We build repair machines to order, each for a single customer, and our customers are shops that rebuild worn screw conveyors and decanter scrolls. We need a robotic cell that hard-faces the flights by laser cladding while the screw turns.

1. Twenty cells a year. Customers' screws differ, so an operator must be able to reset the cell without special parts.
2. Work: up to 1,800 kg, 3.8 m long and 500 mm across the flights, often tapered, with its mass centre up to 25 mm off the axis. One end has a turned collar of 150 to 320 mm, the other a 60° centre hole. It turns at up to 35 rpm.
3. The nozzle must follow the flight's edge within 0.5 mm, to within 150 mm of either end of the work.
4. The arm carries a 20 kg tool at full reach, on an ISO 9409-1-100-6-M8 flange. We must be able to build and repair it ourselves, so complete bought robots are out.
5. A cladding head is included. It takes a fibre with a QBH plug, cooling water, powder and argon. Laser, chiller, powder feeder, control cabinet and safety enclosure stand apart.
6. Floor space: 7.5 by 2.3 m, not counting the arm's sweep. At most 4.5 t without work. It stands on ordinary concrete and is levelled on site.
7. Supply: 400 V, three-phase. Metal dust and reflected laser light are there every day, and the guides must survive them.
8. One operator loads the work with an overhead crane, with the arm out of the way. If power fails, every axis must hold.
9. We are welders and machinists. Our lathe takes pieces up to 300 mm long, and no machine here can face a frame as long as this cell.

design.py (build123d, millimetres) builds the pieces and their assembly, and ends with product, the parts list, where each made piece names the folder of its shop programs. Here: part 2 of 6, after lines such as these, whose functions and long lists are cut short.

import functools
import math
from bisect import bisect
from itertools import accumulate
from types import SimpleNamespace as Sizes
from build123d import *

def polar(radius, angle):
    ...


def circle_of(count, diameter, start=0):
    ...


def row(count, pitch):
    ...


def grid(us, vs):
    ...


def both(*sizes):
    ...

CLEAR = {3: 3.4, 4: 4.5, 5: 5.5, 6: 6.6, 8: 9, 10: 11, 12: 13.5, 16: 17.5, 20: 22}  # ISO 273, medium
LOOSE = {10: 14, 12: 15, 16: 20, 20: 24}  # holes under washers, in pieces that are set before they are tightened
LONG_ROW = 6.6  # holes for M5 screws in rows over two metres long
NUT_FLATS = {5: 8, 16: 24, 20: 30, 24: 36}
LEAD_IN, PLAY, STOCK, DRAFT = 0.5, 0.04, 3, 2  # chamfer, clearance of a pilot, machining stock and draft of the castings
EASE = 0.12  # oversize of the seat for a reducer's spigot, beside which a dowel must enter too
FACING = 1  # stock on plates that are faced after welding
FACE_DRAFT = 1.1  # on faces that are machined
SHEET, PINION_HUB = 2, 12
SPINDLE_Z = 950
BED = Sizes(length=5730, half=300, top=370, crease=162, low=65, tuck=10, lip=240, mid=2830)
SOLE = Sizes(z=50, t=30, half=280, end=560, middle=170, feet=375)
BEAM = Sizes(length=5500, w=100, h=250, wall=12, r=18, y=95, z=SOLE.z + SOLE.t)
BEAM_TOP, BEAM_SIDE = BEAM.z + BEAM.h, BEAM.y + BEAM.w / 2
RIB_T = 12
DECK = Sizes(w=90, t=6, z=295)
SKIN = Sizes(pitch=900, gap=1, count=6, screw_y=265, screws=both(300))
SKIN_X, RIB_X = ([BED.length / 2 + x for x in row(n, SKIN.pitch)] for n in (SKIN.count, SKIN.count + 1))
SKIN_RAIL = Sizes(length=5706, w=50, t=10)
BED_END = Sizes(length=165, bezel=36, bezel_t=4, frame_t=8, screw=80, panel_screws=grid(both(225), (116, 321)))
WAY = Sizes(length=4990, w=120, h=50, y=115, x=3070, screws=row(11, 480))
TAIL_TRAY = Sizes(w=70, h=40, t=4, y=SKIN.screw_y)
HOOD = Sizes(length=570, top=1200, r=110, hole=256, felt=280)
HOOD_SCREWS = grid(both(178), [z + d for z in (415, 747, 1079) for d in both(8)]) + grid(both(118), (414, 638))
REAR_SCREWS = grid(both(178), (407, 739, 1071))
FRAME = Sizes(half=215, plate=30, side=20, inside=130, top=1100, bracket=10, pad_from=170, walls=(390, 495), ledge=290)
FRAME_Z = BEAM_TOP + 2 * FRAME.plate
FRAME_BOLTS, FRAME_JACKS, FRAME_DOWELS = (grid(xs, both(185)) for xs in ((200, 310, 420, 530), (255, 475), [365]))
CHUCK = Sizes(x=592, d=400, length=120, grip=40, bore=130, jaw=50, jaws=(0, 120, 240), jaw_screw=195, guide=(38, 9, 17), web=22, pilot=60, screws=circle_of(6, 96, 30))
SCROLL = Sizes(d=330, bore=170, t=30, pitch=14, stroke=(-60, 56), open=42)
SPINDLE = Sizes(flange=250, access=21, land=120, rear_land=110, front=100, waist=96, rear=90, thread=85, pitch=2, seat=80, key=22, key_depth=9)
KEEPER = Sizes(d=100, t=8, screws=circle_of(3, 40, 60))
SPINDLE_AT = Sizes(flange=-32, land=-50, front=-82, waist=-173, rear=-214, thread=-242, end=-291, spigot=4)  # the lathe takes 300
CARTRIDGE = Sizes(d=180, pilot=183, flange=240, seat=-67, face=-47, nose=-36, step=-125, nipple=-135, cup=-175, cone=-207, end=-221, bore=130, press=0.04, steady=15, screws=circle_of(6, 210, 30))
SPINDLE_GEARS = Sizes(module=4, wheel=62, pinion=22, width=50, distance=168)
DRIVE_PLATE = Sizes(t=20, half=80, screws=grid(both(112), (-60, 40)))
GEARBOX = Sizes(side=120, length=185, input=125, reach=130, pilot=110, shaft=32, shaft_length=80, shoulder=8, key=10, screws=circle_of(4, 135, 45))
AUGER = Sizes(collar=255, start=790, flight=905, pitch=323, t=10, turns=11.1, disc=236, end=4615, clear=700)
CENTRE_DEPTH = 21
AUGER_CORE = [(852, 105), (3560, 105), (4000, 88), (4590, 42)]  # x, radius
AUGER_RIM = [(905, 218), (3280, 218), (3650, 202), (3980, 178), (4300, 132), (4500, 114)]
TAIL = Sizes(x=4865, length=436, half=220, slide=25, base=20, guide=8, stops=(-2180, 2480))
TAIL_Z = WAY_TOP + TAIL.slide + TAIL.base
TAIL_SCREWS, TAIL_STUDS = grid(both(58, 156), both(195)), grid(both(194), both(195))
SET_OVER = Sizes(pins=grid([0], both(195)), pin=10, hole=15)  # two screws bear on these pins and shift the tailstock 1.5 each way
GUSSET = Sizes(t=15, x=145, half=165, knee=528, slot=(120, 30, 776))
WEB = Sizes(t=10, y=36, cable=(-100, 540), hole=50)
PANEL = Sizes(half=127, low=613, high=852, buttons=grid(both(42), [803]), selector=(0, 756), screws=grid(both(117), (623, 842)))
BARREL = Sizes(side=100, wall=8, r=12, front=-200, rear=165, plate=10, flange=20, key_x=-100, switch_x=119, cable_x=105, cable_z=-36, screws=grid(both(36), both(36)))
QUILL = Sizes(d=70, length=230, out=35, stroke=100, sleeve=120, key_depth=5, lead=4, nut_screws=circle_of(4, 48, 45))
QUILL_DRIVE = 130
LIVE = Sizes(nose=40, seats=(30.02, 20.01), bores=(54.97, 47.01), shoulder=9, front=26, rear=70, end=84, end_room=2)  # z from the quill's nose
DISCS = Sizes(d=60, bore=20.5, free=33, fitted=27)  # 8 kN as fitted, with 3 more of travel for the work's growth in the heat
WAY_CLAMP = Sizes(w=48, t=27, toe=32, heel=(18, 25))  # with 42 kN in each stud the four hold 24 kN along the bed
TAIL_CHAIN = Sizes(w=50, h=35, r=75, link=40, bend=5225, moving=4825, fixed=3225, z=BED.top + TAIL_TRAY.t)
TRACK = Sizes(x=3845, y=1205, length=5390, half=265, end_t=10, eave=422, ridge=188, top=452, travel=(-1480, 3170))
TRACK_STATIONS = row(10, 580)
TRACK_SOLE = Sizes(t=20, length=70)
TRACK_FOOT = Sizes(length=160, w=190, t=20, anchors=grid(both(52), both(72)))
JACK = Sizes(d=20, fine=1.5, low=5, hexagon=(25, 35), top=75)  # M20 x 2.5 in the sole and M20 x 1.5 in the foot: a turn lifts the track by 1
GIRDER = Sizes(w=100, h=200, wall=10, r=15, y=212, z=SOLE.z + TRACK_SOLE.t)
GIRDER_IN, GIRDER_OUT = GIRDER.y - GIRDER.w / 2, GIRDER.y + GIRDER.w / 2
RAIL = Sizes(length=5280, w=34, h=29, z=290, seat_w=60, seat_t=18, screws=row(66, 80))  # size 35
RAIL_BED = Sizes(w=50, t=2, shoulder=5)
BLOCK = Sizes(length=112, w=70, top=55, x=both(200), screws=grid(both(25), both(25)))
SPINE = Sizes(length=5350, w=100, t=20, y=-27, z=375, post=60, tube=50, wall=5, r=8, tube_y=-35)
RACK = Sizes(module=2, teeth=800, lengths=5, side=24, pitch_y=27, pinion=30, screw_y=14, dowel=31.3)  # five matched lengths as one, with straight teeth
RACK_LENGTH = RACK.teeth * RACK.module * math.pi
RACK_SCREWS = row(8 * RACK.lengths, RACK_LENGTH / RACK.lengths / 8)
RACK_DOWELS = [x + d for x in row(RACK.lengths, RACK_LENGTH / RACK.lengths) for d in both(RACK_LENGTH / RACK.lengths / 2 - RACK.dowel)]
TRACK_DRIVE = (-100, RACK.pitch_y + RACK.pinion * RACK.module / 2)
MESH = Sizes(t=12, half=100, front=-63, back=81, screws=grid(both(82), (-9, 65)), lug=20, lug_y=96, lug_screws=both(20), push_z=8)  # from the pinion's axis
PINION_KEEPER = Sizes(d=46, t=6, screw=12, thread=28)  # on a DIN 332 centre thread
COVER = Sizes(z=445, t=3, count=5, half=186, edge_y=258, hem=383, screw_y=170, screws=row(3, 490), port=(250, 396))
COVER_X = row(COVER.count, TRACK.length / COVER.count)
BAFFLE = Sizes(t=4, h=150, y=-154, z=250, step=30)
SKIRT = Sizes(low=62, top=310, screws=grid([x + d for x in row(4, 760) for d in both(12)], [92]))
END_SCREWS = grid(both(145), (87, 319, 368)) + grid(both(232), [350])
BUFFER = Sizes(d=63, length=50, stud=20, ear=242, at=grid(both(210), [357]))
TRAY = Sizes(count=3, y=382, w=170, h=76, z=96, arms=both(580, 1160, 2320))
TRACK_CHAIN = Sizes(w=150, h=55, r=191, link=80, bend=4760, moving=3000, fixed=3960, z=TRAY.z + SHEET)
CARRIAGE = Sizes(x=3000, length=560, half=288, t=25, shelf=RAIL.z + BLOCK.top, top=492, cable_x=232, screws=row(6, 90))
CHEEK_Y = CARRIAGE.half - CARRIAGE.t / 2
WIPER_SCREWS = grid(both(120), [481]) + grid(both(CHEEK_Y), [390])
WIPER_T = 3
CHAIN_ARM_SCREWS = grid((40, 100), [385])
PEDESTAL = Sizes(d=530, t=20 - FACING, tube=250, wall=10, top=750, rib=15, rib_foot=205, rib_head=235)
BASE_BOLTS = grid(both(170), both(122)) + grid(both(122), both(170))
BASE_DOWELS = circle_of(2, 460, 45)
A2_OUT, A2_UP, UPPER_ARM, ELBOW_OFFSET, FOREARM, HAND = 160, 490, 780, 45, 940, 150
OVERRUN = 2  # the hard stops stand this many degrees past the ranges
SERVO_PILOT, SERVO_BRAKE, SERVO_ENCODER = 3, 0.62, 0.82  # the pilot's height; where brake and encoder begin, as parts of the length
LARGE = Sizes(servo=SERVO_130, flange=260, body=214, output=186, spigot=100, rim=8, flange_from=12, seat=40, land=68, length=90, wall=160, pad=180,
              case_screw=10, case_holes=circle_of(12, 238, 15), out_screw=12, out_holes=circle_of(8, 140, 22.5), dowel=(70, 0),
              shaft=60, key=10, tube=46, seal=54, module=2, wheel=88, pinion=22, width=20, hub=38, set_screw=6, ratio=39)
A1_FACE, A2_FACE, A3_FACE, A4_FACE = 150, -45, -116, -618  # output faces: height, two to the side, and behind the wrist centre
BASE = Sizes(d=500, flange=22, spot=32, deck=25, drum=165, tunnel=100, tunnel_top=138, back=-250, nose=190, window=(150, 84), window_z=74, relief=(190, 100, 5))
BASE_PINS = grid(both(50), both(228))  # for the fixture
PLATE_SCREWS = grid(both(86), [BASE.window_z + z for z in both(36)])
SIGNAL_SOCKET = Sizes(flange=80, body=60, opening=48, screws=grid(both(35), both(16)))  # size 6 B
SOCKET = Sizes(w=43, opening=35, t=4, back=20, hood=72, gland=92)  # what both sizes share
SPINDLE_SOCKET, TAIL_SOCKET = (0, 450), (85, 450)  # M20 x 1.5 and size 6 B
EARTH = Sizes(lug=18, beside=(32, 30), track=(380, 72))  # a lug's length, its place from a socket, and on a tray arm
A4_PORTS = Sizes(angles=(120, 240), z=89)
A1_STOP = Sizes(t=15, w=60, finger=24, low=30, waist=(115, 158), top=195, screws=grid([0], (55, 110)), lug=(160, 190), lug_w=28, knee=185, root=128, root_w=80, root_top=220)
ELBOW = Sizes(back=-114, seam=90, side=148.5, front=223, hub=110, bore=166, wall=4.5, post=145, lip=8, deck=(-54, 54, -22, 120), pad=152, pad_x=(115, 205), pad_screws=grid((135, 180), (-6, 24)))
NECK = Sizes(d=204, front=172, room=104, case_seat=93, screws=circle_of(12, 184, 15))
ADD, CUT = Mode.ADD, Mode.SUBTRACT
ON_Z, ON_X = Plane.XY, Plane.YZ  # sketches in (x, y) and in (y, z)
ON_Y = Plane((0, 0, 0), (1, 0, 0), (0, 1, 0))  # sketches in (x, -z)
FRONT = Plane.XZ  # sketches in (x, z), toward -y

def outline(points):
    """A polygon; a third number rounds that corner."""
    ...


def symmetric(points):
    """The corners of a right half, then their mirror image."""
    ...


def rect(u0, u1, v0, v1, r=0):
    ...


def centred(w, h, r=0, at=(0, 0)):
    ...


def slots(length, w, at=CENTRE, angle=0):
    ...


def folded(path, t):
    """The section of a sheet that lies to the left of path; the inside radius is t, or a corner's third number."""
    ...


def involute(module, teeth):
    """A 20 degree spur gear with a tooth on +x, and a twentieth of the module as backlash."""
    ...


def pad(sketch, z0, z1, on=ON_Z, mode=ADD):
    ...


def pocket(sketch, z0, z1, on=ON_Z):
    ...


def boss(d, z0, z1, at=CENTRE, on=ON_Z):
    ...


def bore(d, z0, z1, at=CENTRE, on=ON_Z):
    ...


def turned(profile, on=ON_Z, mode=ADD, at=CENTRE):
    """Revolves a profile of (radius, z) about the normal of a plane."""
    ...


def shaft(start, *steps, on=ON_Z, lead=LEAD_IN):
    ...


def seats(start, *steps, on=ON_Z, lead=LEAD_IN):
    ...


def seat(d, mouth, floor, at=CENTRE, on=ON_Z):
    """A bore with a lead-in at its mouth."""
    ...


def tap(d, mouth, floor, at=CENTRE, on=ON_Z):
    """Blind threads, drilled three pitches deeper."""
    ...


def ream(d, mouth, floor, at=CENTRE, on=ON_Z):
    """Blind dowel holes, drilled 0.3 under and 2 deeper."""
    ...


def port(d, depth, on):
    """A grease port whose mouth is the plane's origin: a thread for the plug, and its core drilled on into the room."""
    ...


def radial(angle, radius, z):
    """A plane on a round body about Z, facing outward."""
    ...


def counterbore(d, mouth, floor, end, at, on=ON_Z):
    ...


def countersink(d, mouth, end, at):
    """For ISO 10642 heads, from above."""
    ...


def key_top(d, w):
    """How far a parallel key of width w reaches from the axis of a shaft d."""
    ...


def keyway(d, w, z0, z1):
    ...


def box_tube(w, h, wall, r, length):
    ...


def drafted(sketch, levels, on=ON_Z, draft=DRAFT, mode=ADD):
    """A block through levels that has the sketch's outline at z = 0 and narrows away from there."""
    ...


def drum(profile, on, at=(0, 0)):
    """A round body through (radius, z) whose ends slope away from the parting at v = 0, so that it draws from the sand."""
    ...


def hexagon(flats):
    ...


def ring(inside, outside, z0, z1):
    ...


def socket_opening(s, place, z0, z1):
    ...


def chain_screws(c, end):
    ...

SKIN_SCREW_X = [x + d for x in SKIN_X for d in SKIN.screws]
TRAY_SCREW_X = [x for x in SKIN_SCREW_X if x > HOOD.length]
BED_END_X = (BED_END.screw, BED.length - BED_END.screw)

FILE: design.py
def make_bed_beam():
    with BuildPart() as p:
        box_tube(BEAM.w, BEAM.h, BEAM.wall, BEAM.r, BEAM.length)
        bore(12, BEAM.h / 2, BEAM.h / 2 - BEAM.wall - 1, grid([WAY.x - BED.mid + x for x in WAY.screws], both(WAY.y - BEAM.y)))
    return p.part


def make_bed_rib():
    edge, top = BED.half - SHEET - 0.5, BED.top - SHEET - SKIN_RAIL.t
    with BuildPart() as p:
        pad(outline([(BEAM_SIDE, BEAM.z + BEAM.r), (edge - BED.tuck, BEAM.z + BEAM.r), (edge, BED.crease), (edge, top), (BED.lip, top), (BED.lip, DECK.z), (BEAM_SIDE, DECK.z)]), -RIB_T / 2, RIB_T / 2)
    return p.part


def make_bed_spacer():
    with BuildPart() as p:
        pad(rect(BEAM.w / 2 - BEAM.y, BEAM.y - BEAM.w / 2, BEAM.z + BEAM.r, DECK.z), -RIB_T / 2, RIB_T / 2)
    return p.part


def make_deck_strip():
    with BuildPart() as p:
        pad(centred(RIB_X[-1] - RIB_X[0] + RIB_T, DECK.w), 0, DECK.t)
    return p.part


def make_skin_rail():
    with BuildPart() as p:
        pad(centred(SKIN_RAIL.length, SKIN_RAIL.w), -SKIN_RAIL.t, 0)
        bore(5, -SKIN_RAIL.t, 0, [(x - BED.length / 2, 0) for x in (*SKIN_SCREW_X, *BED_END_X)])
        bore(5, -SKIN_RAIL.t, 0, chain_screws(TAIL_CHAIN, TAIL_CHAIN.fixed - BED.length / 2))
    return p.part


def make_way():
    with BuildPart() as p:
        pad(centred(WAY.length, WAY.w), 0, WAY.h)
        countersink(12, WAY.h, 0, grid(WAY.screws, [0]))
        tap(12, WAY.h, WAY.h - 24, grid(TAIL.stops, [0]))
    return p.part


def make_bed_skin():
    half = (SKIN.pitch - SKIN.gap) / 2
    with BuildPart() as p:
        pad(folded([(BED.half - BED.tuck, BED.low), (BED.half, BED.crease), (BED.half, BED.top), (BED.lip, BED.top)], SHEET), -half, half, ON_X)
        bore(CLEAR[5], BED.top - SHEET, BED.top, grid(SKIN.screws, [SKIN.screw_y]))
        bore(CLEAR[5], BED.top - SHEET, BED.top, [(u, SKIN.screw_y + v) for u, v in chain_screws(TAIL_CHAIN, TAIL_CHAIN.fixed - SKIN_X[3])])
    return p.part


def bed_section(inset):
    """The right half of the bed's outline, from the bottom up."""
    return [(BED.half - BED.tuck * (1 - inset / (BED.crease - BED.low)) - inset, BED.low + inset), (BED.half - inset, BED.crease), (BED.half - inset, BED.top - inset)]


def make_end_hood():
    with BuildPart() as p:
        pad(folded(symmetric(bed_section(0)), SHEET), SKIN.gap / 2 - BED_END.length, -BED_END.bezel_t, ON_X)
        bore(CLEAR[5], BED.top - SHEET, BED.top, grid([-BED_END.screw], both(SKIN.screw_y)))
    return p.part


def make_end_frame():
    with BuildPart() as p:
        pad(outline(symmetric([*bed_section(3)[:2], (*bed_section(3)[2], 4)])), -BED_END.bezel_t - BED_END.frame_t, -BED_END.bezel_t)
        pocket(rect(-205, 205, 135, 300, 20), -20, 0)
        bore(5, -20, 0, BED_END.panel_screws)
    return p.part


def make_bezel(corners):
    with BuildPart() as p:
        pad(outline(corners), -BED_END.bezel_t, 0)
    return p.part


def make_side_bezel():
    return make_bezel(bed_section(0)[1:] + bed_section(BED_END.bezel)[:0:-1])


def make_lower_bezel():
    return make_bezel(bed_section(0)[:2] + bed_section(BED_END.bezel)[1::-1])


def make_top_bezel():
    return make_bezel(symmetric([bed_section(BED_END.bezel)[2], bed_section(0)[2]]))


def make_bottom_bezel():
    return make_bezel(symmetric([bed_section(0)[0], bed_section(BED_END.bezel)[0]]))


def make_end_panel():
    with BuildPart() as p:
        pad(outline(symmetric(bed_section(BED_END.bezel + 1.5))), -BED_END.bezel_t, SHEET - BED_END.bezel_t)
        bore(CLEAR[5], -BED_END.bezel_t, 0, BED_END.panel_screws)
    return p.part


def tail_tray_section():
    t = TAIL_TRAY
    return symmetric([(t.w / 2, 0), (t.w / 2, t.h), (t.w / 2 - t.t, t.h), (t.w / 2 - t.t, t.t)])


def make_tail_tray():
    t, tray_screws = TAIL_TRAY, [(x - WAY.x, 0) for x in TRAY_SCREW_X]
    with BuildPart() as p:
        pad(outline(tail_tray_section()), -WAY.length / 2, WAY.length / 2, ON_X)
        countersink(5, t.t, 0, tray_screws)
        bore(LONG_ROW, 0, t.t, tray_screws + chain_screws(TAIL_CHAIN, TAIL_CHAIN.fixed - WAY.x))
    return p.part


# ---------------------------------------------------------------- headstock

FRAME_FROM, FRAME_TO = SHEET, HOOD.length - SHEET
PINION_Z = SPINDLE_Z - SPINDLE_GEARS.distance
NIPPLE = radial(90, CARTRIDGE.d / 2, CARTRIDGE.nipple)
JAW_SCREW_Z = CHUCK.length + 28


def make_headstock_pad():
    with BuildPart() as p:
        pad(rect(FRAME.pad_from, FRAME_TO, -FRAME.half, FRAME.half, 5), 0, FRAME.plate)
        bore(20, 0, FRAME.plate, FRAME_BOLTS)
        bore(12, 0, FRAME.plate, FRAME_DOWELS)
    return p.part


def make_headstock_base():
    with BuildPart() as p:
        pad(rect(FRAME.pad_from, FRAME_TO, -FRAME.half, FRAME.half, 5), -FRAME.plate, 0)
        bore(LOOSE[20], -FRAME.plate, 0, FRAME_BOLTS)
        bore(16, -FRAME.plate, 0, FRAME_JACKS)
        bore(12, -FRAME.plate, 0, FRAME_DOWELS)
    return p.part


def make_headstock_side():
    with BuildPart() as p:
        pad(rect(FRAME_FROM + FRAME.bracket, FRAME_TO - FRAME.bracket, FRAME_Z, FRAME.top), -FRAME.side / 2, FRAME.side / 2)
        pocket(rect(60, 250, 450, 1030, 40), -FRAME.side, FRAME.side)
    return p.part


def make_bearing_wall():
    with BuildPart() as p:
        pad(rect(-FRAME.inside, FRAME.inside, FRAME_Z - SPINDLE_Z, FRAME.top - SPINDLE_Z), 0, FRAME.plate)
        bore(CARTRIDGE.pilot, 0, FRAME.plate)
        bore(12, 0, FRAME.plate, CARTRIDGE.screws)
    return p.part


def make_steady_ring():
    """Slips over the cartridge's tail and is screwed to the rear wall where it lies, so that the two walls need not be in line."""
    with BuildPart() as p:
        boss(CARTRIDGE.flange, 0, CARTRIDGE.steady)
        seats(0, (CARTRIDGE.d, CARTRIDGE.steady))
        bore(LOOSE[12], 0, CARTRIDGE.steady, CARTRIDGE.screws)
    return p.part


def make_panel_bracket():
    with BuildPart() as p:
        pad(rect(-200, 200, FRAME_Z, FRAME.top + 20), 0, FRAME.bracket)
        bore(HOOD.felt, 0, FRAME.bracket, [(0, SPINDLE_Z)])
        bore(5, 0, FRAME.bracket, HOOD_SCREWS)
        bore(20, 0, FRAME.bracket, [SPINDLE_SOCKET])
        socket_opening(SIGNAL_SOCKET, Pos(*TAIL_SOCKET), 0, FRAME.bracket)
        bore(5, 0, FRAME.bracket, [EARTH.beside], Plane(Pos(*SPINDLE_SOCKET)))
    return p.part


def make_drive_ledge():
    with BuildPart() as p:
        pad(rect(-18, 18, -DRIVE_PLATE.half, 60), 0, FRAME.plate)
        bore(12, 0, FRAME.plate, [(0, v) for u, v in DRIVE_PLATE.screws if u > 0])
    return p.part


def make_drive_plate():
    with BuildPart() as p:
        pad(centred(2 * FRAME.inside - 4, 2 * DRIVE_PLATE.half, 10), 0, DRIVE_PLATE.t)
        bore(GEARBOX.pilot + 0.4, 0, DRIVE_PLATE.t)
        bore(CLEAR[8], 0, DRIVE_PLATE.t, GEARBOX.screws)
        bore(CLEAR[12], 0, DRIVE_PLATE.t, DRIVE_PLATE.screws)
    return p.part


def make_spindle_housing():
    """A seal closes each end, and the nipple feeds both bearings from the room between them."""
    c = CARTRIDGE
    with BuildPart() as p:
        shaft(c.end, (c.d - 0.06, c.seat - FRAME.plate), (c.pilot - 0.06, c.seat), (c.flange, c.face), (c.d, c.nose), lead=1)
        seats(c.end, (140 - c.press, c.cup), (c.bore + 2, c.step), (c.bore, SPINDLE_AT.front), (150 - c.press, c.nose), lead=1)
        bore(CLEAR[12], c.seat, c.face, c.screws)
        port(6, 30, NIPPLE)
    return p.part


def make_seal_ring():
    """Passes the locknut's push to the rear cone; the rear seal runs on it."""
    with BuildPart() as p:
        shaft(CARTRIDGE.end, (SPINDLE.rear_land, CARTRIDGE.cone))
        seats(CARTRIDGE.end, (SPINDLE.rear + PLAY, CARTRIDGE.cone))
    return p.part


def spindle_key_slot():
    return slots(40, SPINDLE.key, [(0, SPINDLE_AT.thread - 24)], 90)


def make_spindle():
    """The waist ends 2 short of the rear cone, so the locknut sets the bearings. The cartridge's screws are reached through the flange."""
    s, at = SPINDLE, SPINDLE_AT
    with BuildPart() as p:
        shaft(at.end, (s.seat + 0.04, at.thread), (s.thread, at.rear), (s.rear - 0.02, at.waist), (s.waist, at.front), (s.front + 0.02, at.land), (s.land, at.flange), (s.flange, 0), (CHUCK.pilot - PLAY, at.spigot), lead=1)
        tap(12, 0, -21, CHUCK.screws)
        bore(s.access, at.flange, 0, CARTRIDGE.screws)
        pocket(spindle_key_slot(), s.seat / 2 - s.key_depth, s.seat, ON_X)
        tap(8, at.end, at.end + 19, KEEPER.screws)
    return p.part


def make_gear_keeper():
    """Keeps the spindle's gear against its shoulder."""
    with BuildPart() as p:
        boss(KEEPER.d, -KEEPER.t, 0)
        bore(CLEAR[8], -KEEPER.t, 0, KEEPER.screws)
    return p.part


def spindle_key():
    with BuildPart() as p:
        pad(spindle_key_slot(), SPINDLE.seat / 2 - SPINDLE.key_depth, key_top(SPINDLE.seat, SPINDLE.key), ON_X)
    return p.part


def locknut():
    with BuildPart() as p:
        shaft(0, (110, 16), lead=1.5)
        bore(SPINDLE.thread, 0, 16)
        for at in circle_of(4, 110):
            pocket(centred(8, 8, at=at), 0, 16)
    return p.part


def make_spindle_gear():
    g = SPINDLE_GEARS
    with BuildPart() as p:
        pad(involute(g.module, g.wheel), 0, g.width)
        seats(0, (SPINDLE.seat, g.width), lead=1)
        keyway(SPINDLE.seat, SPINDLE.key, 0, g.width)
    return p.part


def make_pinion(module, teeth, width, hub, bore_d, key_w, screw):
    """Teeth from z = 0, then a hub with a set screw at right angles to the key."""
    with BuildPart() as p:
        pad(involute(module, teeth), 0, width)
        shaft(width - 1, (hub, width + PINION_HUB))
        seats(0, (bore_d, width + PINION_HUB))
        keyway(bore_d, key_w, 0, width + PINION_HUB)
        bore(screw, 0, hub, [(0, -width - PINION_HUB / 2)], ON_Y)
    return p.part


def make_spindle_pinion():
    return make_pinion(SPINDLE_GEARS.module, SPINDLE_GEARS.pinion, SPINDLE_GEARS.width, 52, GEARBOX.shaft, GEARBOX.key, 6)


def chuck_scroll(play=0):  # a plain ring, without its spiral, its pinions or the jaws' teeth
    top = CHUCK.length - 25 - PLAY
    return ring(SCROLL.bore - 2 * play, SCROLL.d + 2 * play, top - SCROLL.t - play, top + play)


def chuck_body():  # drawn as one with its back plate, whose screws are reached through the bore
    neck, near, far = CHUCK.guide
    with BuildPart() as p:
        shaft(0, (CHUCK.d, CHUCK.length), lead=3)
        seats(0, (CHUCK.pilot, CHUCK.web), (CHUCK.bore, CHUCK.length), lead=0)
        bore(CLEAR[12], 0, CHUCK.web, CHUCK.screws)
        add(chuck_scroll(PLAY), mode=CUT)
        for angle in CHUCK.jaws:
            for w, top, floor in ((CHUCK.jaw, 0, near), (neck, near, far), (CHUCK.jaw, far, 25)):
                pocket(Rot(0, 0, angle) * rect(0, CHUCK.d, -w / 2, w / 2), CHUCK.length - floor, CHUCK.length - top)
            socket = Plane(Rot(0, 0, angle + 60) * ON_X.location)
            bore(36, CHUCK.d / 2 - 4, CHUCK.d, [(0, 72)], socket)
            pocket(centred(17, 17, at=(0, 72)), CHUCK.d / 2 - 28, CHUCK.d, socket)
    return p.part


def chuck_jaw():
    grip, face, end, (neck, near, far) = AUGER.collar / 2, CHUCK.length, AUGER.start - CHUCK.x + CHUCK.grip, CHUCK.guide
    with BuildPart() as p:
        pad(outline([(75, face - 25), (243, face - 25), (243, face + 8), (228, face + 8), (228, face + 46), (162, face + 46), (162, face + 62), (146, face + 62), (146, end),
                     (grip, end), (grip, AUGER.start - CHUCK.x), (105, AUGER.start - CHUCK.x), (105, face), (75, face)]), -CHUCK.jaw / 2, CHUCK.jaw / 2, FRONT)
        seats(face + 46, (26, JAW_SCREW_Z), (16, JAW_SCREW_Z - 50), on=Plane(Pos(CHUCK.jaw_screw, 0)), lead=0)
        for side in (-1, 1):
            pocket(rect(0, CHUCK.d, side * neck / 2, side * CHUCK.jaw), face - far, face - near)
    return p.part


def along(table, x):
    """The radius at x on the straight lines through a table of (x, radius)."""
    (x0, r0), (x1, r1) = next((pair for pair in zip(table, table[1:]) if x <= pair[1][0]), table[-2:])
    return r0 + (r1 - r0) * (x - x0) / (x1 - x0)


def auger_core():
    a, (neck, tail) = AUGER, (AUGER_CORE[0][0], AUGER_CORE[-1][0])
    with BuildPart() as p:
        turned([(0, a.start), (a.collar / 2, a.start, 2), (a.collar / 2, neck - 18), (a.collar / 2 - 10, neck - 18), (a.collar / 2 - 10, neck), *((r, x) for x, r in AUGER_CORE),
                (a.disc / 2, tail, 3), (a.disc / 2, a.end, 3), (CENTRE_DEPTH * math.tan(math.radians(30)), a.end), (0, a.end - CENTRE_DEPTH)])
        turned([(0, a.start), (85, a.start), (85, AUGER_CORE[1][0]), (0, AUGER_CORE[1][0])], mode=CUT)
    return p.part


def auger_flight():
    """A left-hand flight that starts at the bottom."""
    halves, faces, ends = round(2 * AUGER.turns), [], []
    for k in range(halves):
        rails = []
        for table, lift, ahead in ((AUGER_CORE, 0.02, 0), (AUGER_RIM, 0, 0), (AUGER_RIM, 0, AUGER.t), (AUGER_CORE, 0.02, AUGER.t)):
            turns = [(k + i / 24) * AUGER.turns / halves for i in range(25)]
            xs = [AUGER.flight + AUGER.pitch * t + ahead - AUGER.t / 2 for t in turns]
            rails.append(Edge.make_spline([(*polar(along(table, x) + lift, -90 - 360 * t), x) for t, x in zip(turns, xs)], parameters=list(range(25))))
        faces += [Face.make_surface_from_curves(a, b) for a, b in zip(rails, rails[1:] + rails[:1])]
        ends.append(rails)
    faces += [Face(Wire.make_polygon([rail @ t for rail in rails])) for rails, t in ((ends[0], 0), (ends[-1], 1))]
    with BuildPart() as p:
        add(Solid(Shell(faces)).fix())
    return p.part


def hood_path(inset):
    return symmetric([(BED.half - inset, BED.top), (BED.half - inset, HOOD.top - inset, HOOD.r - SHEET)])


def make_headstock_hood():
    with BuildPart() as p:
        pad(folded(hood_path(0), SHEET), 0, HOOD.length, ON_X)
    return p.part


def make_front_panel():
    with BuildPart() as p:
        pad(outline(hood_path(SHEET + 0.5)), 0, SHEET)
        bore(HOOD.hole, 0, SHEET, [(0, SPINDLE_Z)])
        bore(CLEAR[5], 0, SHEET, HOOD_SCREWS)
        pocket(rect(TAIL_TRAY.y - TAIL_TRAY.w / 2 - 6, BED.half, 0, BED.top + TAIL_TRAY.h + 6), 0, SHEET)
    return p.part


def make_rear_panel():
    with BuildPart() as p:
        pad(outline(hood_path(SHEET)), 0, SHEET)
        bore(CLEAR[5], 0, SHEET, REAR_SCREWS)
        bore(44, 0, SHEET, [SPINDLE_SOCKET])
        pocket(centred(SIGNAL_SOCKET.flange + 6, SOCKET.w + 6, 5, TAIL_SOCKET), 0, SHEET)
    return p.part


# ---------------------------------------------------------------- tailstock

QUILL_NOSE = BARREL.front - QUILL.out
QUILL_END = QUILL_NOSE + QUILL.length
THRUST_Z = BARREL.rear - DISCS.fitted - 10
SCREW_NUT_Z = BARREL.rear + BARREL.plate + DISCS.free - DISCS.fitted  # the nut meets the plate once the discs are slack, and draws the quill back
QUILL_MOTOR_Z = BARREL.rear + BARREL.plate + BARREL.flange
SLEEVE_D = BARREL.side - 2 * BARREL.wall - 0.4


def make_tail_slide():
    with BuildPart() as p:
        pad(centred(TAIL.length, 2 * TAIL.half, 3), 0, TAIL.slide)
        bore(12, 0, TAIL.slide, TAIL_SCREWS)
        bore(CLEAR[16], 0, TAIL.slide, TAIL_STUDS)
        bore(SET_OVER.pin, 0, TAIL.slide, SET_OVER.pins)
    return p.part


def make_outer_guide():
    with BuildPart() as p:
        pad(rect(-TAIL.length / 2, TAIL.length / 2, WAY.y + WAY.w / 2 + 1, TAIL.half, 3), -TAIL.guide, 0)
        bore(CLEAR[16], -TAIL.guide, 0, [at for at in TAIL_STUDS if at[1] > 0])
    return p.part


def make_centre_guide():
    with BuildPart() as p:
        pad(centred(TAIL.length - 20, 2 * WAY.y - WAY.w - 0.3, 3), -TAIL.guide, 0)
    return p.part


def make_way_clamp():
    """Its toe lies under the way, its heel under the guide; the stud is at the origin."""
    c, high = WAY_CLAMP, WAY.h - TAIL.guide
    with BuildPart() as p:
        pad(outline([(-c.toe, -c.t), (c.heel[1], -c.t), (c.heel[1], high), (c.heel[0], high), (c.heel[0], 0, 9.5), (-c.toe, 0)]), -c.w / 2, c.w / 2)
        bore(16, -c.t, 0, on=ON_Y)
    return p.part


def make_tail_base():
    with BuildPart() as p:
        pad(centred(TAIL.length, 2 * TAIL.half, 3), -TAIL.base, 0)
        bore(LOOSE[12], -TAIL.base, 0, TAIL_SCREWS)
        bore(LOOSE[16], -TAIL.base, 0, TAIL_STUDS)
        bore(SET_OVER.hole, -TAIL.base, 0, SET_OVER.pins)
        for x, y in SET_OVER.pins:
            bore(8, y, math.copysign(TAIL.half, y), [(x, TAIL.base / 2)], ON_Y)
    return p.part


def make_tail_gusset():
    length, width, z = GUSSET.slot
    with BuildPart() as p:
        pad(outline(symmetric([(GUSSET.half, TAIL_Z), (GUSSET.half, GUSSET.knee), (BARREL.side / 2, SPINDLE_Z - BARREL.side / 2)])), 0, GUSSET.t)
        pocket(slots(length, width, [(0, z)], 90), 0, GUSSET.t)
    return p.part


def web_outline():
    return rect(-GUSSET.x, GUSSET.x, TAIL_Z, SPINDLE_Z - BARREL.side / 2)


def make_front_web():
    with BuildPart() as p:
        pad(web_outline(), 0, WEB.t)
        pocket(rect(22 - PANEL.half, PANEL.half - 22, PANEL.low + 22, PANEL.high - 22, 12), 0, WEB.t)
        bore(5, 0, WEB.t, PANEL.screws)
    return p.part


def make_rear_web():
    with BuildPart() as p:
        pad(web_outline(), 0, WEB.t)
        bore(WEB.hole, 0, WEB.t, [WEB.cable])
    return p.part


def make_button_panel():
    with BuildPart() as p:
        pad(rect(-PANEL.half, PANEL.half, PANEL.low, PANEL.high, 3), 0, SHEET)
        bore(CLEAR[5], 0, SHEET, PANEL.screws)
        bore(22.5, 0, SHEET, [*PANEL.buttons, PANEL.selector])  # IEC 60947-5-1, 22 mm
    return p.part


def make_tail_chain_arm():
    start = TAIL_CHAIN.moving - TAIL.x
    with BuildPart() as p:
        pad(rect(start, start + 60, WEB.y + WEB.t, TAIL_TRAY.y + TAIL_CHAIN.w / 2), -8, 0)
        bore(5, -8, 0, [(u, TAIL_TRAY.y + v) for u, v in chain_screws(TAIL_CHAIN, start)])
    return p.part


def make_quill_barrel():
    b = BARREL
    with BuildPart() as p:
        pad(centred(b.side, b.side, b.r), b.front + b.plate, b.rear, ON_X)
        pocket(centred(b.side - 2 * b.wall, b.side - 2 * b.wall, b.r - b.wall), b.front, b.rear, ON_X)
        bore(10, 0, b.side, [(b.key_x, 0)], ON_Y)
        bore(8, 0, b.side, [(b.switch_x, 0)], ON_Y)
        bore(22, -b.side, 0, [(b.cable_x, 0)])
    return p.part


def make_barrel_front():
    with BuildPart() as p:
        pad(centred(BARREL.side, BARREL.side, BARREL.r), 0, BARREL.plate)
        bore(SLEEVE_D + 0.4, 0, BARREL.plate)
    return p.part


def make_barrel_rear():
    with BuildPart() as p:
        pad(centred(BARREL.side, BARREL.side, BARREL.r), 0, BARREL.plate)
        bore(20, 0, BARREL.plate)
        bore(9, 0, BARREL.plate, [(0, BARREL.cable_z)])
    return p.part


def make_motor_flange():
    with BuildPart() as p:
        pad(centred(BARREL.side, BARREL.side, BARREL.r), 0, BARREL.flange)
        bore(40, 0, BARREL.flange)
        bore(9, 0, BARREL.flange, [(0, BARREL.cable_z)])
        bore(6, 0, BARREL.flange, BARREL.screws)
    return p.part


def make_quill_sleeve():
    with BuildPart() as p:
        shaft(0, (SLEEVE_D, QUILL.sleeve), lead=1)
        seats(0, (QUILL.d, QUILL.sleeve), lead=1)
        bore(10, 0, QUILL.d, [(0, BARREL.key_x - BARREL.front)], ON_X)
    return p.part


def quill_keyway():
    return slots(QUILL.stroke + 10, 10.2, [(0, BARREL.key_x - QUILL.out + QUILL.stroke / 2 - QUILL_NOSE)], 90)


def make_quill():
    """The tapered bearing takes all the thrust: the cylindrical roller bearing floats in an H7 seat, clear of its floor. The seal keeps the unloaded centre in."""
    with BuildPart() as p:
        shaft(0, (QUILL.d - 0.06, QUILL.length), lead=1)
        seat(LIVE.bores[0], 0, LIVE.front)
        seat(49, LIVE.front, LIVE.rear - 2)
        seat(LIVE.bores[1], LIVE.rear - 2, LIVE.end + LIVE.end_room)
        bore(42, LIVE.end, LIVE.end + 4)
        seat(32, QUILL.length, QUILL.length - 34)
        seat(24, QUILL.length - 34, LIVE.end)
        pocket(quill_keyway(), QUILL.d / 2 - QUILL.key_depth, QUILL.d, ON_X)
        tap(5, QUILL.length, QUILL.length - 10, QUILL.nut_screws)
    return p.part


def make_live_centre():
    """z from the quill's nose; a 60 degree point."""
    tip = AUGER.end - CENTRE_DEPTH - TAIL.x - QUILL_NOSE
    reach = lambda r: tip + r / math.tan(math.radians(30))
    with BuildPart() as p:
        turned([(0, reach(1)), (1, reach(1)), (LIVE.nose / 2, reach(LIVE.nose / 2)), (LIVE.nose / 2, LIVE.shoulder - 1), (LIVE.nose / 2 - 1, LIVE.shoulder), (0, LIVE.shoulder)])
        shaft(0, (LIVE.seats[0], LIVE.front + 1), (26, LIVE.rear), (LIVE.seats[1], LIVE.end + 1))
    return p.part


def lead_screw_key():
    with BuildPart() as p:
        pad(slots(18, 5, [(0, QUILL_MOTOR_Z + 16)], 90), 4, key_top(14, 5), ON_X)
    return p.part


def lead_screw():
    seated = lead_screw_key()
    with BuildPart() as p:
        shaft(-100, (20, THRUST_Z - 8), (34, THRUST_Z), (19.95, SCREW_NUT_Z), (16, SCREW_NUT_Z + 8.5), (14, QUILL_MOTOR_Z + 27))
        add(seated, mode=CUT)
    return p.part


def lead_nut():
    with BuildPart() as p:
        shaft(-32, (32 - PLAY, 0), (62, 12))
        bore(20.06, -32, 12)
        bore(CLEAR[5], 0, 12, QUILL.nut_screws)
    return p.part


def quill_motor():
    with BuildPart() as p:
        pad(centred(BARREL.side, BARREL.side, 5), 0, QUILL_DRIVE)
        seats(0, (30.06, 34), (60.06, 50), lead=0)
        counterbore(6, QUILL_DRIVE, QUILL_DRIVE - 9, 0, BARREL.screws)
    return p.part


def quill_motor_shaft():
    with BuildPart() as p:
        shaft(0.1, (30, 34.05), (60, 49.95))
        bore(14, 0, 33)
        keyway(14, 5, 0, 33)
    return p.part

# ---------------------------------------------------------------- track

SPINE_TOP = SPINE.z + SPINE.t
SHELF_T, NOTCH = CARRIAGE.t - FACING, (36, 28)
CHEEK_FOOT, CHEEK_TOP = CARRIAGE.shelf + SHELF_T, CARRIAGE.top - CARRIAGE.t
CHAIN_UP = TRACK_CHAIN.z + 2 * TRACK_CHAIN.r - TRACK_CHAIN.h
BLOCK_SCREWS = [(x + u, GIRDER.y + v) for x in BLOCK.x for u, v in BLOCK.screws]
LUG_SCREWS = grid(MESH.lug_screws, [MESH.lug_y])
TRACK_BOX_Z, PINION_TOP = CARRIAGE.shelf - MESH.t, SPINE_TOP + RACK.side + 2
COVER_SCREWS = grid(COVER.screws, both(COVER.screw_y))
RIDGE_SCREWS = grid(COVER.screws[::2], [SPINE.tube_y])


def make_track_foot():
    with BuildPart() as p:
        pad(centred(TRACK_FOOT.length, TRACK_FOOT.w, 8), 0, TRACK_FOOT.t)
        bore(JACK.d, 0, TRACK_FOOT.t)
        bore(CLEAR[12], 0, TRACK_FOOT.t, TRACK_FOOT.anchors)
    return p.part


def make_jack_screw():
    with BuildPart() as p:
        shaft(JACK.low, (JACK.d, JACK.top), lead=1.5)
        pad(hexagon(NUT_FLATS[JACK.d]), *JACK.hexagon)
    return p.part


def make_track_sole():
    with BuildPart() as p:
        pad(centred(TRACK_SOLE.length, 2 * GIRDER_OUT, 5), 0, TRACK_SOLE.t)
        bore(JACK.d, 0, TRACK_SOLE.t, grid([0], both(GIRDER.y)))
    return p.part


def make_girder():
    g = GIRDER
    with BuildPart() as p:
        box_tube(g.w, g.h, g.wall, g.r, TRACK.length)
        bore(CLEAR[JACK.d], -g.h / 2, g.wall - g.h / 2, grid(TRACK_STATIONS, [0]))
        bore(5, 0, g.w, [(x + u, g.z + g.h / 2 - z) for x in row(2, TRACK.length / 2) for u, z in SKIRT.screws], ON_Y)
    return p.part


def make_track_rib():
    post, top = SPINE.y - SPINE.w / 2, GIRDER.z + 60
    back, step = BAFFLE.y + BAFFLE.t / 2, BAFFLE.z + BAFFLE.step  # the baffle is welded against this step
    with BuildPart() as p:
        pad(outline([(-GIRDER_IN, GIRDER.z), (GIRDER_IN, GIRDER.z), (GIRDER_IN, top), (post + SPINE.post, top, 6), (post + SPINE.post, SPINE.z), (post, SPINE.z),
                     (post, step, 10), (back, step), (back, BAFFLE.z), (-GIRDER_IN, BAFFLE.z)]), -RIB_T / 2, RIB_T / 2)
    return p.part


def make_end_rib():
    """Its ears stand on the girders and carry the buffers."""
    top = GIRDER.z + GIRDER.h
    with BuildPart() as p:
        pad(outline(symmetric([(GIRDER_IN, GIRDER.z), (GIRDER_IN, top), (BUFFER.ear, top), (BUFFER.ear, SPINE_TOP, 20)])), (SPINE.length - TRACK.length) / 2, 0)
        pocket(rect(-105, 105, 130, 320, 30), -30, 0)
        bore(8, -30, 0, END_SCREWS)
        bore(10, -30, 0, BUFFER.at)
    return p.part


def make_rail_seat():
    with BuildPart() as p:
        pad(centred(RAIL.length, RAIL.seat_w), -RAIL.seat_t, 0)
        bore(8, -RAIL.seat_t, 0, grid(RAIL.screws, [0]))
    return p.part


def rail_bed():
    # The weldment is too long to be planed. Once it is anchored and levelled, both rails' seats and shoulders are cast in resin against aligned straightedges
    b = RAIL_BED
    with BuildPart() as p:
        pad(outline(symmetric([(b.w / 2, -b.t), (b.w / 2, b.shoulder), (RAIL.w / 2, b.shoulder), (RAIL.w / 2, 0)])), -RAIL.length / 2, RAIL.length / 2, ON_X)
        bore(CLEAR[8], -b.t, 0, grid(RAIL.screws, [0]))
    return p.part


def make_spine():
    with BuildPart() as p:
        pad(centred(SPINE.length, SPINE.w), 0, SPINE.t)
        bore(6, 0, SPINE.t, grid(RACK_SCREWS, [RACK.screw_y - SPINE.y]))
        bore(8, 0, SPINE.t, grid(RACK_DOWELS, [RACK.screw_y - SPINE.y]))
    return p.part


def make_ridge_tube():
    with BuildPart() as p:
        box_tube(SPINE.tube, SPINE.tube, SPINE.wall, SPINE.r, SPINE.length)
        bore(5, 0, SPINE.tube, [(x + u, 0) for x in COVER_X for u, _ in RIDGE_SCREWS])
    return p.part


def make_baffle():
    """Keeps powder that enters the front slot off the rack."""
    with BuildPart() as p:
        pad(centred(SPINE.length, BAFFLE.t), 0, BAFFLE.h)
    return p.part


def rail_section(play=0):
    half, waist = RAIL.w / 2 + play, RAIL.w / 2 - 5 + play
    return outline(symmetric([(half, 0), (half, 9), (waist, 13), (waist, 17), (half, 21), (half, RAIL.h - 3), (half - 3, RAIL.h + play)]))


def guide_rail():
    with BuildPart() as p:
        pad(rail_section(), -RAIL.length / 2, RAIL.length / 2, ON_X)
        counterbore(8, RAIL.h, RAIL.h - 12, 0, grid(RAIL.screws, [0]))
    return p.part


def guide_block():
    with BuildPart() as p:
        pad(centred(BLOCK.length, BLOCK.w, 3), 7.5, BLOCK.top)
        pocket(rail_section(0.05), -BLOCK.length, BLOCK.length, ON_X)
        bore(8, BLOCK.top - 12, BLOCK.top, BLOCK.screws)
    return p.part


def rack():
    """Pitch line on y = 0, teeth toward +y, half a gap at each end. Each length is clocked parallel to the rails before it is dowelled."""
    m, slope = RACK.module, math.tan(math.radians(20))
    half = (math.pi / 2 - 0.05) * m / 2
    teeth = [(x + side * (half - y * slope), y) for x in row(RACK.teeth, m * math.pi) for side, y in ((-1, -1.25 * m), (-1, m), (1, m), (1, -1.25 * m))]
    end = RACK_LENGTH / 2 - 0.1
    with BuildPart() as p:
        pad(outline([(-end, m - RACK.side), (-end, -1.25 * m), *teeth, (end, -1.25 * m), (end, m - RACK.side)]), 0, RACK.side)
        counterbore(6, RACK.side, RACK.side - 7, 0, grid(RACK_SCREWS, [RACK.screw_y - RACK.pitch_y]))
        bore(8, 0, RACK.side, grid(RACK_DOWELS, [RACK.screw_y - RACK.pitch_y]))
    return p.part


def make_track_pinion():
    """Its hub stands on the shoulder of the gearbox's shaft, and the keeper clamps it there."""
    width, length = RACK.side + 4, PINION_TOP - TRACK_BOX_Z - GEARBOX.shoulder
    with BuildPart() as p:
        pad(involute(RACK.module, RACK.pinion), 0, width)
        shaft(width - 1, (52, length))
        seats(0, (GEARBOX.shaft, length))
        keyway(GEARBOX.shaft, GEARBOX.key, 0, length)
    return p.part


def make_pinion_keeper():
    with BuildPart() as p:
        boss(PINION_KEEPER.d, 0, PINION_KEEPER.t)
        bore(CLEAR[PINION_KEEPER.screw], 0, PINION_KEEPER.t)
    return p.part


def make_gearbox_plate():
    """Hangs under the drive shelf, and slides toward the rack to set the mesh."""
    with BuildPart() as p:
        pad(rect(-MESH.half, MESH.half, MESH.front, MESH.back, 6), 0, MESH.t)
        bore(GEARBOX.pilot + 0.4, 0, MESH.t)
        countersink(8, MESH.t, 0, GEARBOX.screws)
        bore(10, 0, MESH.t, MESH.screws)
    return p.part


def make_mesh_lug():
    """Carries the screw that pushes the gearbox plate, and backs it against the teeth's thrust."""
    with BuildPart() as p:
        pad(centred(3 * MESH.lug, MESH.lug, 2, (0, MESH.lug_y)), -MESH.lug, 0)
        bore(8, -MESH.lug, 0, LUG_SCREWS)
        bore(8, MESH.back, MESH.lug_y + MESH.lug, [(0, MESH.push_z)], ON_Y)
    return p.part


def buffer():
    with BuildPart() as p:
        shaft(-BUFFER.stud, (10, 0), (BUFFER.d, BUFFER.length), lead=2)
    return p.part


def make_track_end():
    with BuildPart() as p:
        pad(outline(symmetric([(TRACK.half, SOLE.z, 3), (TRACK.half, TRACK.eave, 5), (TRACK.ridge, TRACK.top, 5)])), 0, TRACK.end_t)
        countersink(8, TRACK.end_t, 0, END_SCREWS)
        bore(CLEAR[6], 0, TRACK.end_t, grid(both(COVER.port[0]), [COVER.port[1]]))
    return p.part


def make_skirt():
    half = TRACK.length / 4 - 0.5
    with BuildPart() as p:
        pad(outline(symmetric([(half - 135, SKIRT.low), (half - 135, SOLE.z), (half, SOLE.z), (half, SKIRT.top)])), 0, SHEET)
        bore(LONG_ROW, 0, SHEET, SKIRT.screws)
    return p.part


def cover_edge_section():
    c = COVER
    return [(c.edge_y, c.hem), (c.edge_y, TRACK.eave - 2), (c.half, c.z), (c.screw_y - 12, c.z), (c.screw_y - 12, c.z - 8), (c.half + 6, c.z - 8), (c.edge_y - 5, TRACK.eave - 6),
            (c.edge_y - 5, c.port[1] + 7), (c.port[0] - 6, c.port[1] + 7), (c.port[0] - 6, c.port[1] - 7), (c.edge_y - 5, c.port[1] - 7), (c.edge_y - 5, c.hem)]


def make_cover_edge():
    half = TRACK.length / 2
    with BuildPart() as p:
        pad(outline(cover_edge_section()), -half, half, ON_X)
        bore(5, COVER.z - 8, COVER.z, grid([x + u for x in COVER_X for u in COVER.screws], [COVER.screw_y]))
        for side in (-1, 1):
            tap(6, side * half, side * (half - 12), [COVER.port], ON_X)
    return p.part


def make_cover_sheet():
    with BuildPart() as p:
        pad(centred(TRACK.length / COVER.count - 1, 2 * COVER.half, 2), 0, COVER.t)
        bore(CLEAR[5], 0, COVER.t, COVER_SCREWS + RIDGE_SCREWS)
    return p.part


def make_tray_arm():
    out = TRAY.y + TRAY.w / 2 - 6
    with BuildPart() as p:
        pad(outline([(GIRDER_IN + 10, 36), (out - 80, 36), (out, TRAY.z - 25), (out, TRAY.z), (GIRDER_OUT + 14, TRAY.z), (GIRDER_OUT + 14, SKIRT.low - 2, 4),
                     (GIRDER_OUT - 10, SKIRT.low - 2, 4), (GIRDER_OUT - 10, GIRDER.z), (GIRDER_IN + 10, GIRDER.z)]), -RIB_T / 2, RIB_T / 2)
        bore(5, -RIB_T, RIB_T, [EARTH.track])
    return p.part


def make_chain_tray():
    half = TRACK.length / TRAY.count / 2 - 0.5
    with BuildPart() as p:
        pad(folded([(-TRAY.w / 2, TRAY.h), (-TRAY.w / 2, 0), (TRAY.w / 2, 0), (TRAY.w / 2, TRAY.h - 14), (TRAY.w / 2 + 10, TRAY.h)], SHEET), -half, half, ON_X)
        bore(CLEAR[5], 0, SHEET, chain_screws(TRACK_CHAIN, TRACK_CHAIN.fixed - TRACK.x))
    return p.part


def make_front_shelf():
    with BuildPart() as p:
        pad(rect(-CARRIAGE.length / 2, CARRIAGE.length / 2, GIRDER_IN, CARRIAGE.half), 0, SHELF_T)
        countersink(8, SHELF_T, 0, BLOCK_SCREWS)
    return p.part


def lead_slot(grown=0):
    return slots(110 + 2 * grown, 36 + 2 * grown, [(CARRIAGE.cable_x, TRACK_DRIVE[1] + 32)], 90)


def make_drive_shelf():
    drive = Plane(Pos(*TRACK_DRIVE))
    with BuildPart() as p:
        pad(rect(-CARRIAGE.length / 2, CARRIAGE.length / 2, RACK.screw_y, CARRIAGE.half), 0, SHELF_T)
        pocket(rect(-35, 35, -100, 38, 30), 0, SHELF_T, drive)
        countersink(8, SHELF_T, 0, BLOCK_SCREWS + [(TRACK_DRIVE[0] + u, TRACK_DRIVE[1] + v) for u, v in LUG_SCREWS])
        bore(LOOSE[10], 0, SHELF_T, MESH.screws, drive)
        pocket(lead_slot(), 0, SHELF_T)
    return p.part


def edge_grommet():
    with BuildPart() as p:
        pad(lead_slot(0.3), 0, SHELF_T)
        for z, lip in ((-1, 1), (SHELF_T, 2)):
            pad(lead_slot(lip), z, z + 1)
        pocket(lead_slot(-2.5), -1, SHELF_T + 1)
    return p.part


def slit_grommet():
    """Grips the track motor's lead in the notch of the rear cheek, once the plug has passed."""
    half, (w, h) = CARRIAGE.t / 2, NOTCH
    with BuildPart() as p:
        for lip, z0, z1 in ((3, -half - 3, -half), (0, -half, half), (0.8, half, half + 2)):
            pad(Pos(CARRIAGE.cable_x, CHEEK_FOOT) * outline(symmetric([(w / 2 + lip, 0), (w / 2 + lip, h + lip, 8 + lip)])), z0, z1, FRONT)
        bore(10, -CARRIAGE.t, CARRIAGE.t, [(CARRIAGE.cable_x, CHEEK_FOOT + 6.5)], FRONT)
    return p.part


def make_front_cheek():
    half = CARRIAGE.length / 2
    with BuildPart() as p:
        pad(centred(CARRIAGE.length, CARRIAGE.t), CHEEK_FOOT, CHEEK_TOP)
        tap(8, CHEEK_TOP, CHEEK_TOP - 17, grid(CARRIAGE.screws, [0]))
        for side in (-1, 1):
            tap(5, side * half, side * (half - 12), [(0, WIPER_SCREWS[-1][1])], ON_X)
    return p.part


def make_rear_cheek():
    cheek = make_front_cheek()
    with BuildPart() as p:
        add(cheek)
        pocket(centred(NOTCH[0], 2 * NOTCH[1], 8, (CARRIAGE.cable_x, CHEEK_FOOT)), -CARRIAGE.t, CARRIAGE.t, FRONT)
        bore(8, -CARRIAGE.t, CARRIAGE.t, CHAIN_ARM_SCREWS, FRONT)
    return p.part


def make_carriage_plate():
    half = CARRIAGE.length / 2
    with BuildPart() as p:
        pad(centred(CARRIAGE.length, 2 * CARRIAGE.half), CHEEK_TOP, CARRIAGE.top)
        countersink(8, CARRIAGE.top, CHEEK_TOP, grid(CARRIAGE.screws, both(CHEEK_Y)))
        bore(16, CHEEK_TOP, CARRIAGE.top, BASE_BOLTS)
        bore(10, CHEEK_TOP, CARRIAGE.top, [(u, -v) for u, v in BASE_DOWELS])
        for side in (-1, 1):
            tap(5, side * half, side * (half - 12), WIPER_SCREWS[:2], ON_X)
    return p.part


def make_wiper(gap):
    """An arch that stands off the track's cover by gap."""
    c = COVER
    with BuildPart() as p:
        pad(outline(symmetric([(c.half + gap / 4, c.z + c.t + 3 + gap), (c.edge_y + gap, TRACK.eave + gap), (c.edge_y + gap, CARRIAGE.shelf), (CARRIAGE.half, CARRIAGE.shelf), (CARRIAGE.half, CARRIAGE.top)])), 0, WIPER_T)
        bore(CLEAR[5], 0, WIPER_T, WIPER_SCREWS)
    return p.part


def make_wiper_lip():
    return make_wiper(1)


def make_wiper_plate():
    return make_wiper(11)


def make_chain_arm():
    start = TRACK_CHAIN.moving - CARRIAGE.x
    with BuildPart() as p:
        pad(folded([(TRAY.y + TRACK_CHAIN.w / 2, CHAIN_UP), (CARRIAGE.half, CHAIN_UP, 8), (CARRIAGE.half, CHEEK_FOOT)], 6), start, start + 140, ON_X)
        bore(5, CHAIN_UP - 6, CHAIN_UP, [(u, TRAY.y + v) for u, v in chain_screws(TRACK_CHAIN, start)])
        bore(CLEAR[8], -CARRIAGE.half, -CARRIAGE.half - 6, CHAIN_ARM_SCREWS, FRONT)
    return p.part


def make_pedestal_flange():
    with BuildPart() as p:
        boss(PEDESTAL.d, 0, PEDESTAL.t)
        bore(150, 0, PEDESTAL.t)
        bore(CLEAR[16], 0, PEDESTAL.t, BASE_BOLTS)
        bore(10, 0, PEDESTAL.t, BASE_DOWELS)
    return p.part


PEDESTAL_HIGH = PEDESTAL.top - CARRIAGE.top - 2 * PEDESTAL.t


def make_pedestal_tube():
    with BuildPart() as p:
        boss(PEDESTAL.tube, 0, PEDESTAL_HIGH)
        bore(PEDESTAL.tube - 2 * PEDESTAL.wall, 0, PEDESTAL_HIGH)
    return p.part


def make_pedestal_rib():
    with BuildPart() as p:
        pad(outline([(PEDESTAL.tube / 2, 0), (PEDESTAL.rib_foot, 0), (PEDESTAL.rib_head, PEDESTAL_HIGH), (PEDESTAL.tube / 2, PEDESTAL_HIGH)]), -PEDESTAL.rib / 2, PEDESTAL.rib / 2)
    return p.part


# ---------------------------------------------------------------- arm: castings

A1_SEAT = ON_Z.offset(A1_FACE)
A2_SEAT = Plane((A2_OUT, A2_FACE, A2_UP), (1, 0, 0), (0, 1, 0))
A3_SEAT = ON_Y.offset(A3_FACE)
A4_SEAT = Plane((FOREARM + A4_FACE, 0, ELBOW_OFFSET), (0, 1, 0), (-1, 0, 0))
ELBOW_FRONT = Plane((ELBOW.front, 0, ELBOW_OFFSET), (0, 0, -1), (1, 0, 0))
HARNESS_Y = A2_FACE + LARGE.pad
NECK_PORTS = [radial(angle, NECK.d / 2, A4_PORTS.z) for angle in A4_PORTS.angles]


def motor_at(joint, angle):
    return polar(joint.module * (joint.wheel + joint.pinion) / 2, angle)


def motor_screws(servo, at=(0, 0)):
    return [(at[0] + u, at[1] + v) for u, v in circle_of(4, servo.circle, 45)]


def pinion_hole(joint):
    return joint.module * (joint.pinion + 2) + 4


def gear_room(joint, on, angle, radius):
    """The cored room of a reducer, its centre gear and the motor's pinion, with the print that carries it."""
    mouth, land, floor = joint.flange / 2 + 1 - STOCK, joint.body / 2 - STOCK, joint.seat - STOCK
    drum([(mouth - 3, -50), (mouth, 0)], on)
    turned([(0, 0), (mouth, 0), (mouth, floor), (land, floor), (land, joint.land), (radius, joint.land + 10, 4), (radius - 8, joint.wall, 6), (0, joint.wall)], on)
    boss(joint.servo.pilot * 0.9 if joint is LARGE else pinion_hole(joint) + 8, joint.pad - joint.servo.shaft_length - 5, joint.wall - 1, [motor_at(joint, angle)], on)


def machine_joint(joint, on, angle):
    """The seats of a reducer, its motor and its cable tube."""
    at = motor_at(joint, angle)
    bore(joint.flange + 40, joint.rim - 12, joint.rim, on=on)
    seat(joint.flange + 2, joint.rim, joint.seat, on=on)
    seat(joint.body, joint.seat, joint.land + 4, on=on)
    tap(joint.case_screw, joint.seat, joint.seat + 2 * joint.case_screw + 1, joint.case_holes, on)
    seat(joint.servo.pilot, joint.pad, joint.pad - SERVO_PILOT - 1, [at], on)
    bore(pinion_hole(joint), joint.wall - 2, joint.pad, [at], on)
    bore(joint.tube, joint.wall, joint.pad + 10, on=on)
    tap(joint.servo.screw, joint.pad, joint.pad + 2.5 - 2 * joint.servo.screw, motor_screws(joint.servo, at), on)


def stop_lugs(stop, angles, at=(0, 0), reach=None):
    """The outlines of the two lugs that a link's boss meets just past the two angles between which it swings. Their backs may slope out toward the root."""
    (root, tip), back = reach or stop.reach, stop.off + stop.w
    corners = [(root, stop.off), (tip, stop.off), (tip, back), (root, back + (tip - root) * math.tan(math.radians(stop.slope)))]
    return [Pos(*at) * Rot(0, 0, angle + side * OVERRUN) * outline([(u, side * v, 5) for u, v in corners]) for angle, side in zip(sorted(angles), (-1, 1))]


@functools.cache
def base_casting():
    """The outside as cast, and the core."""
    with BuildPart() as skin:
        turned([(0, -STOCK), (BASE.d / 2, -STOCK), (BASE.d / 2 - 1, BASE.flange, 4), (BASE.drum + 22, BASE.flange, 6), (BASE.drum, 70, 60),
                (BASE.drum - 8, A1_FACE - 8, 8), (BASE.drum - 20, A1_FACE + STOCK), (0, A1_FACE + STOCK)])
        drafted(rect(BASE.back - 5, -100, -BASE.tunnel - 3, BASE.tunnel + 3, 6), (0, BASE.tunnel_top + STOCK), ON_Z.offset(-STOCK), FACE_DRAFT)
        drafted(rect(120, BASE.nose + 7, -40, 40, 14), (0, 132), ON_Z.offset(-STOCK))
        drafted(centred(22, 2 * BASE.nose, 9), (0, 120), ON_Z.offset(-STOCK))
    with BuildPart() as core:
        turned([(0, -40), (BASE.drum - 2, -40), (BASE.drum, -STOCK), (BASE.drum - 2, 35), (BASE.drum - 13, 70), (BASE.drum - 19, A1_FACE - BASE.deck - 2, 10), (0, A1_FACE - BASE.deck - 2)])
        drafted(rect(BASE.back + 12, -100, -BASE.tunnel + 22, BASE.tunnel - 22, 10), (0, 110), ON_Z.offset(14))
    return skin.part, core.part


def base_relief():
    start, half, _ = BASE.relief
    return rect(start, BASE.d / 2 + 20, -half, half, 9)


def make_base():
    skin, core = base_casting()
    with BuildPart() as p:
        add(skin)
        add(core, mode=CUT)
        bore(2 * BASE.d, -10, 0)
        bore(BASE.d, A1_FACE, A1_FACE + 10)
        pocket(centred(BASE.d, BASE.d), BASE.back - 20, BASE.back, ON_X)
        pocket(rect(-60, 60, BASE.flange + 6, A1_FACE), BASE.nose, BASE.nose + 20, ON_X)
        seat(LARGE.spigot + EASE, A1_FACE, A1_FACE - BASE.deck - 3)
        counterbore(LARGE.out_screw, A1_FACE - BASE.deck - 3, A1_FACE - BASE.deck, A1_FACE, LARGE.out_holes)
        ream(8, A1_FACE, A1_FACE - 11, [LARGE.dowel])
        bore(BASE.spot, BASE.flange - 2, BASE.flange + 10, BASE_BOLTS)
        bore(CLEAR[16], 0, BASE.flange, BASE_BOLTS)
        bore(7, 0, BASE.flange, BASE_PINS)
        bore(10, 0, BASE.flange, BASE_DOWELS)
        for k in range(4):
            pocket(Rot(0, 0, 90 * k) * base_relief(), 0, BASE.relief[2])
        pocket(centred(*BASE.window, 10, (0, BASE.window_z)), BASE.back, BASE.back + 26, ON_X)
        tap(5, BASE.back, BASE.back + 10, PLATE_SCREWS, ON_X)
        tap(16, BASE.nose, BASE.nose - 21, A1_STOP.screws, ON_X)
    return p.part


def make_a1_stop():
    """A finger on the base's nose, which the turntable's lug meets from either side."""
    s = A1_STOP
    with BuildPart() as p:
        pad(outline(symmetric([(s.w / 2, s.low, 4), (s.w / 2, s.waist[0], 20), (s.finger / 2, s.waist[1], 8), (s.finger / 2, s.top, 4)])), 0, s.t)
        bore(CLEAR[16], 0, s.t, s.screws)
    return p.part


def a1_stop_lug():
    """Behind its tip it widens, and rises past the thin skirt round the reducer into the drum's full wall."""
    s = A1_STOP
    tip, (low, high) = BASE.nose + s.t, s.lug
    plan = symmetric([(s.root_w / 2, s.root), (s.lug_w / 2, s.knee), (s.lug_w / 2, tip + 1)])
    with BuildPart() as p:
        drafted(outline([(-tip, low, 4), (-s.root, low, 4), (-s.root, s.root_top, 4), (-s.knee, high, 10), (-tip, high, 4)]), (-s.root_w / 2, 0, s.root_w / 2), FRONT)
        pad(Rot(0, 0, 90) * outline(plan), low - 1, s.root_top, mode=Mode.INTERSECT)
    return p.part
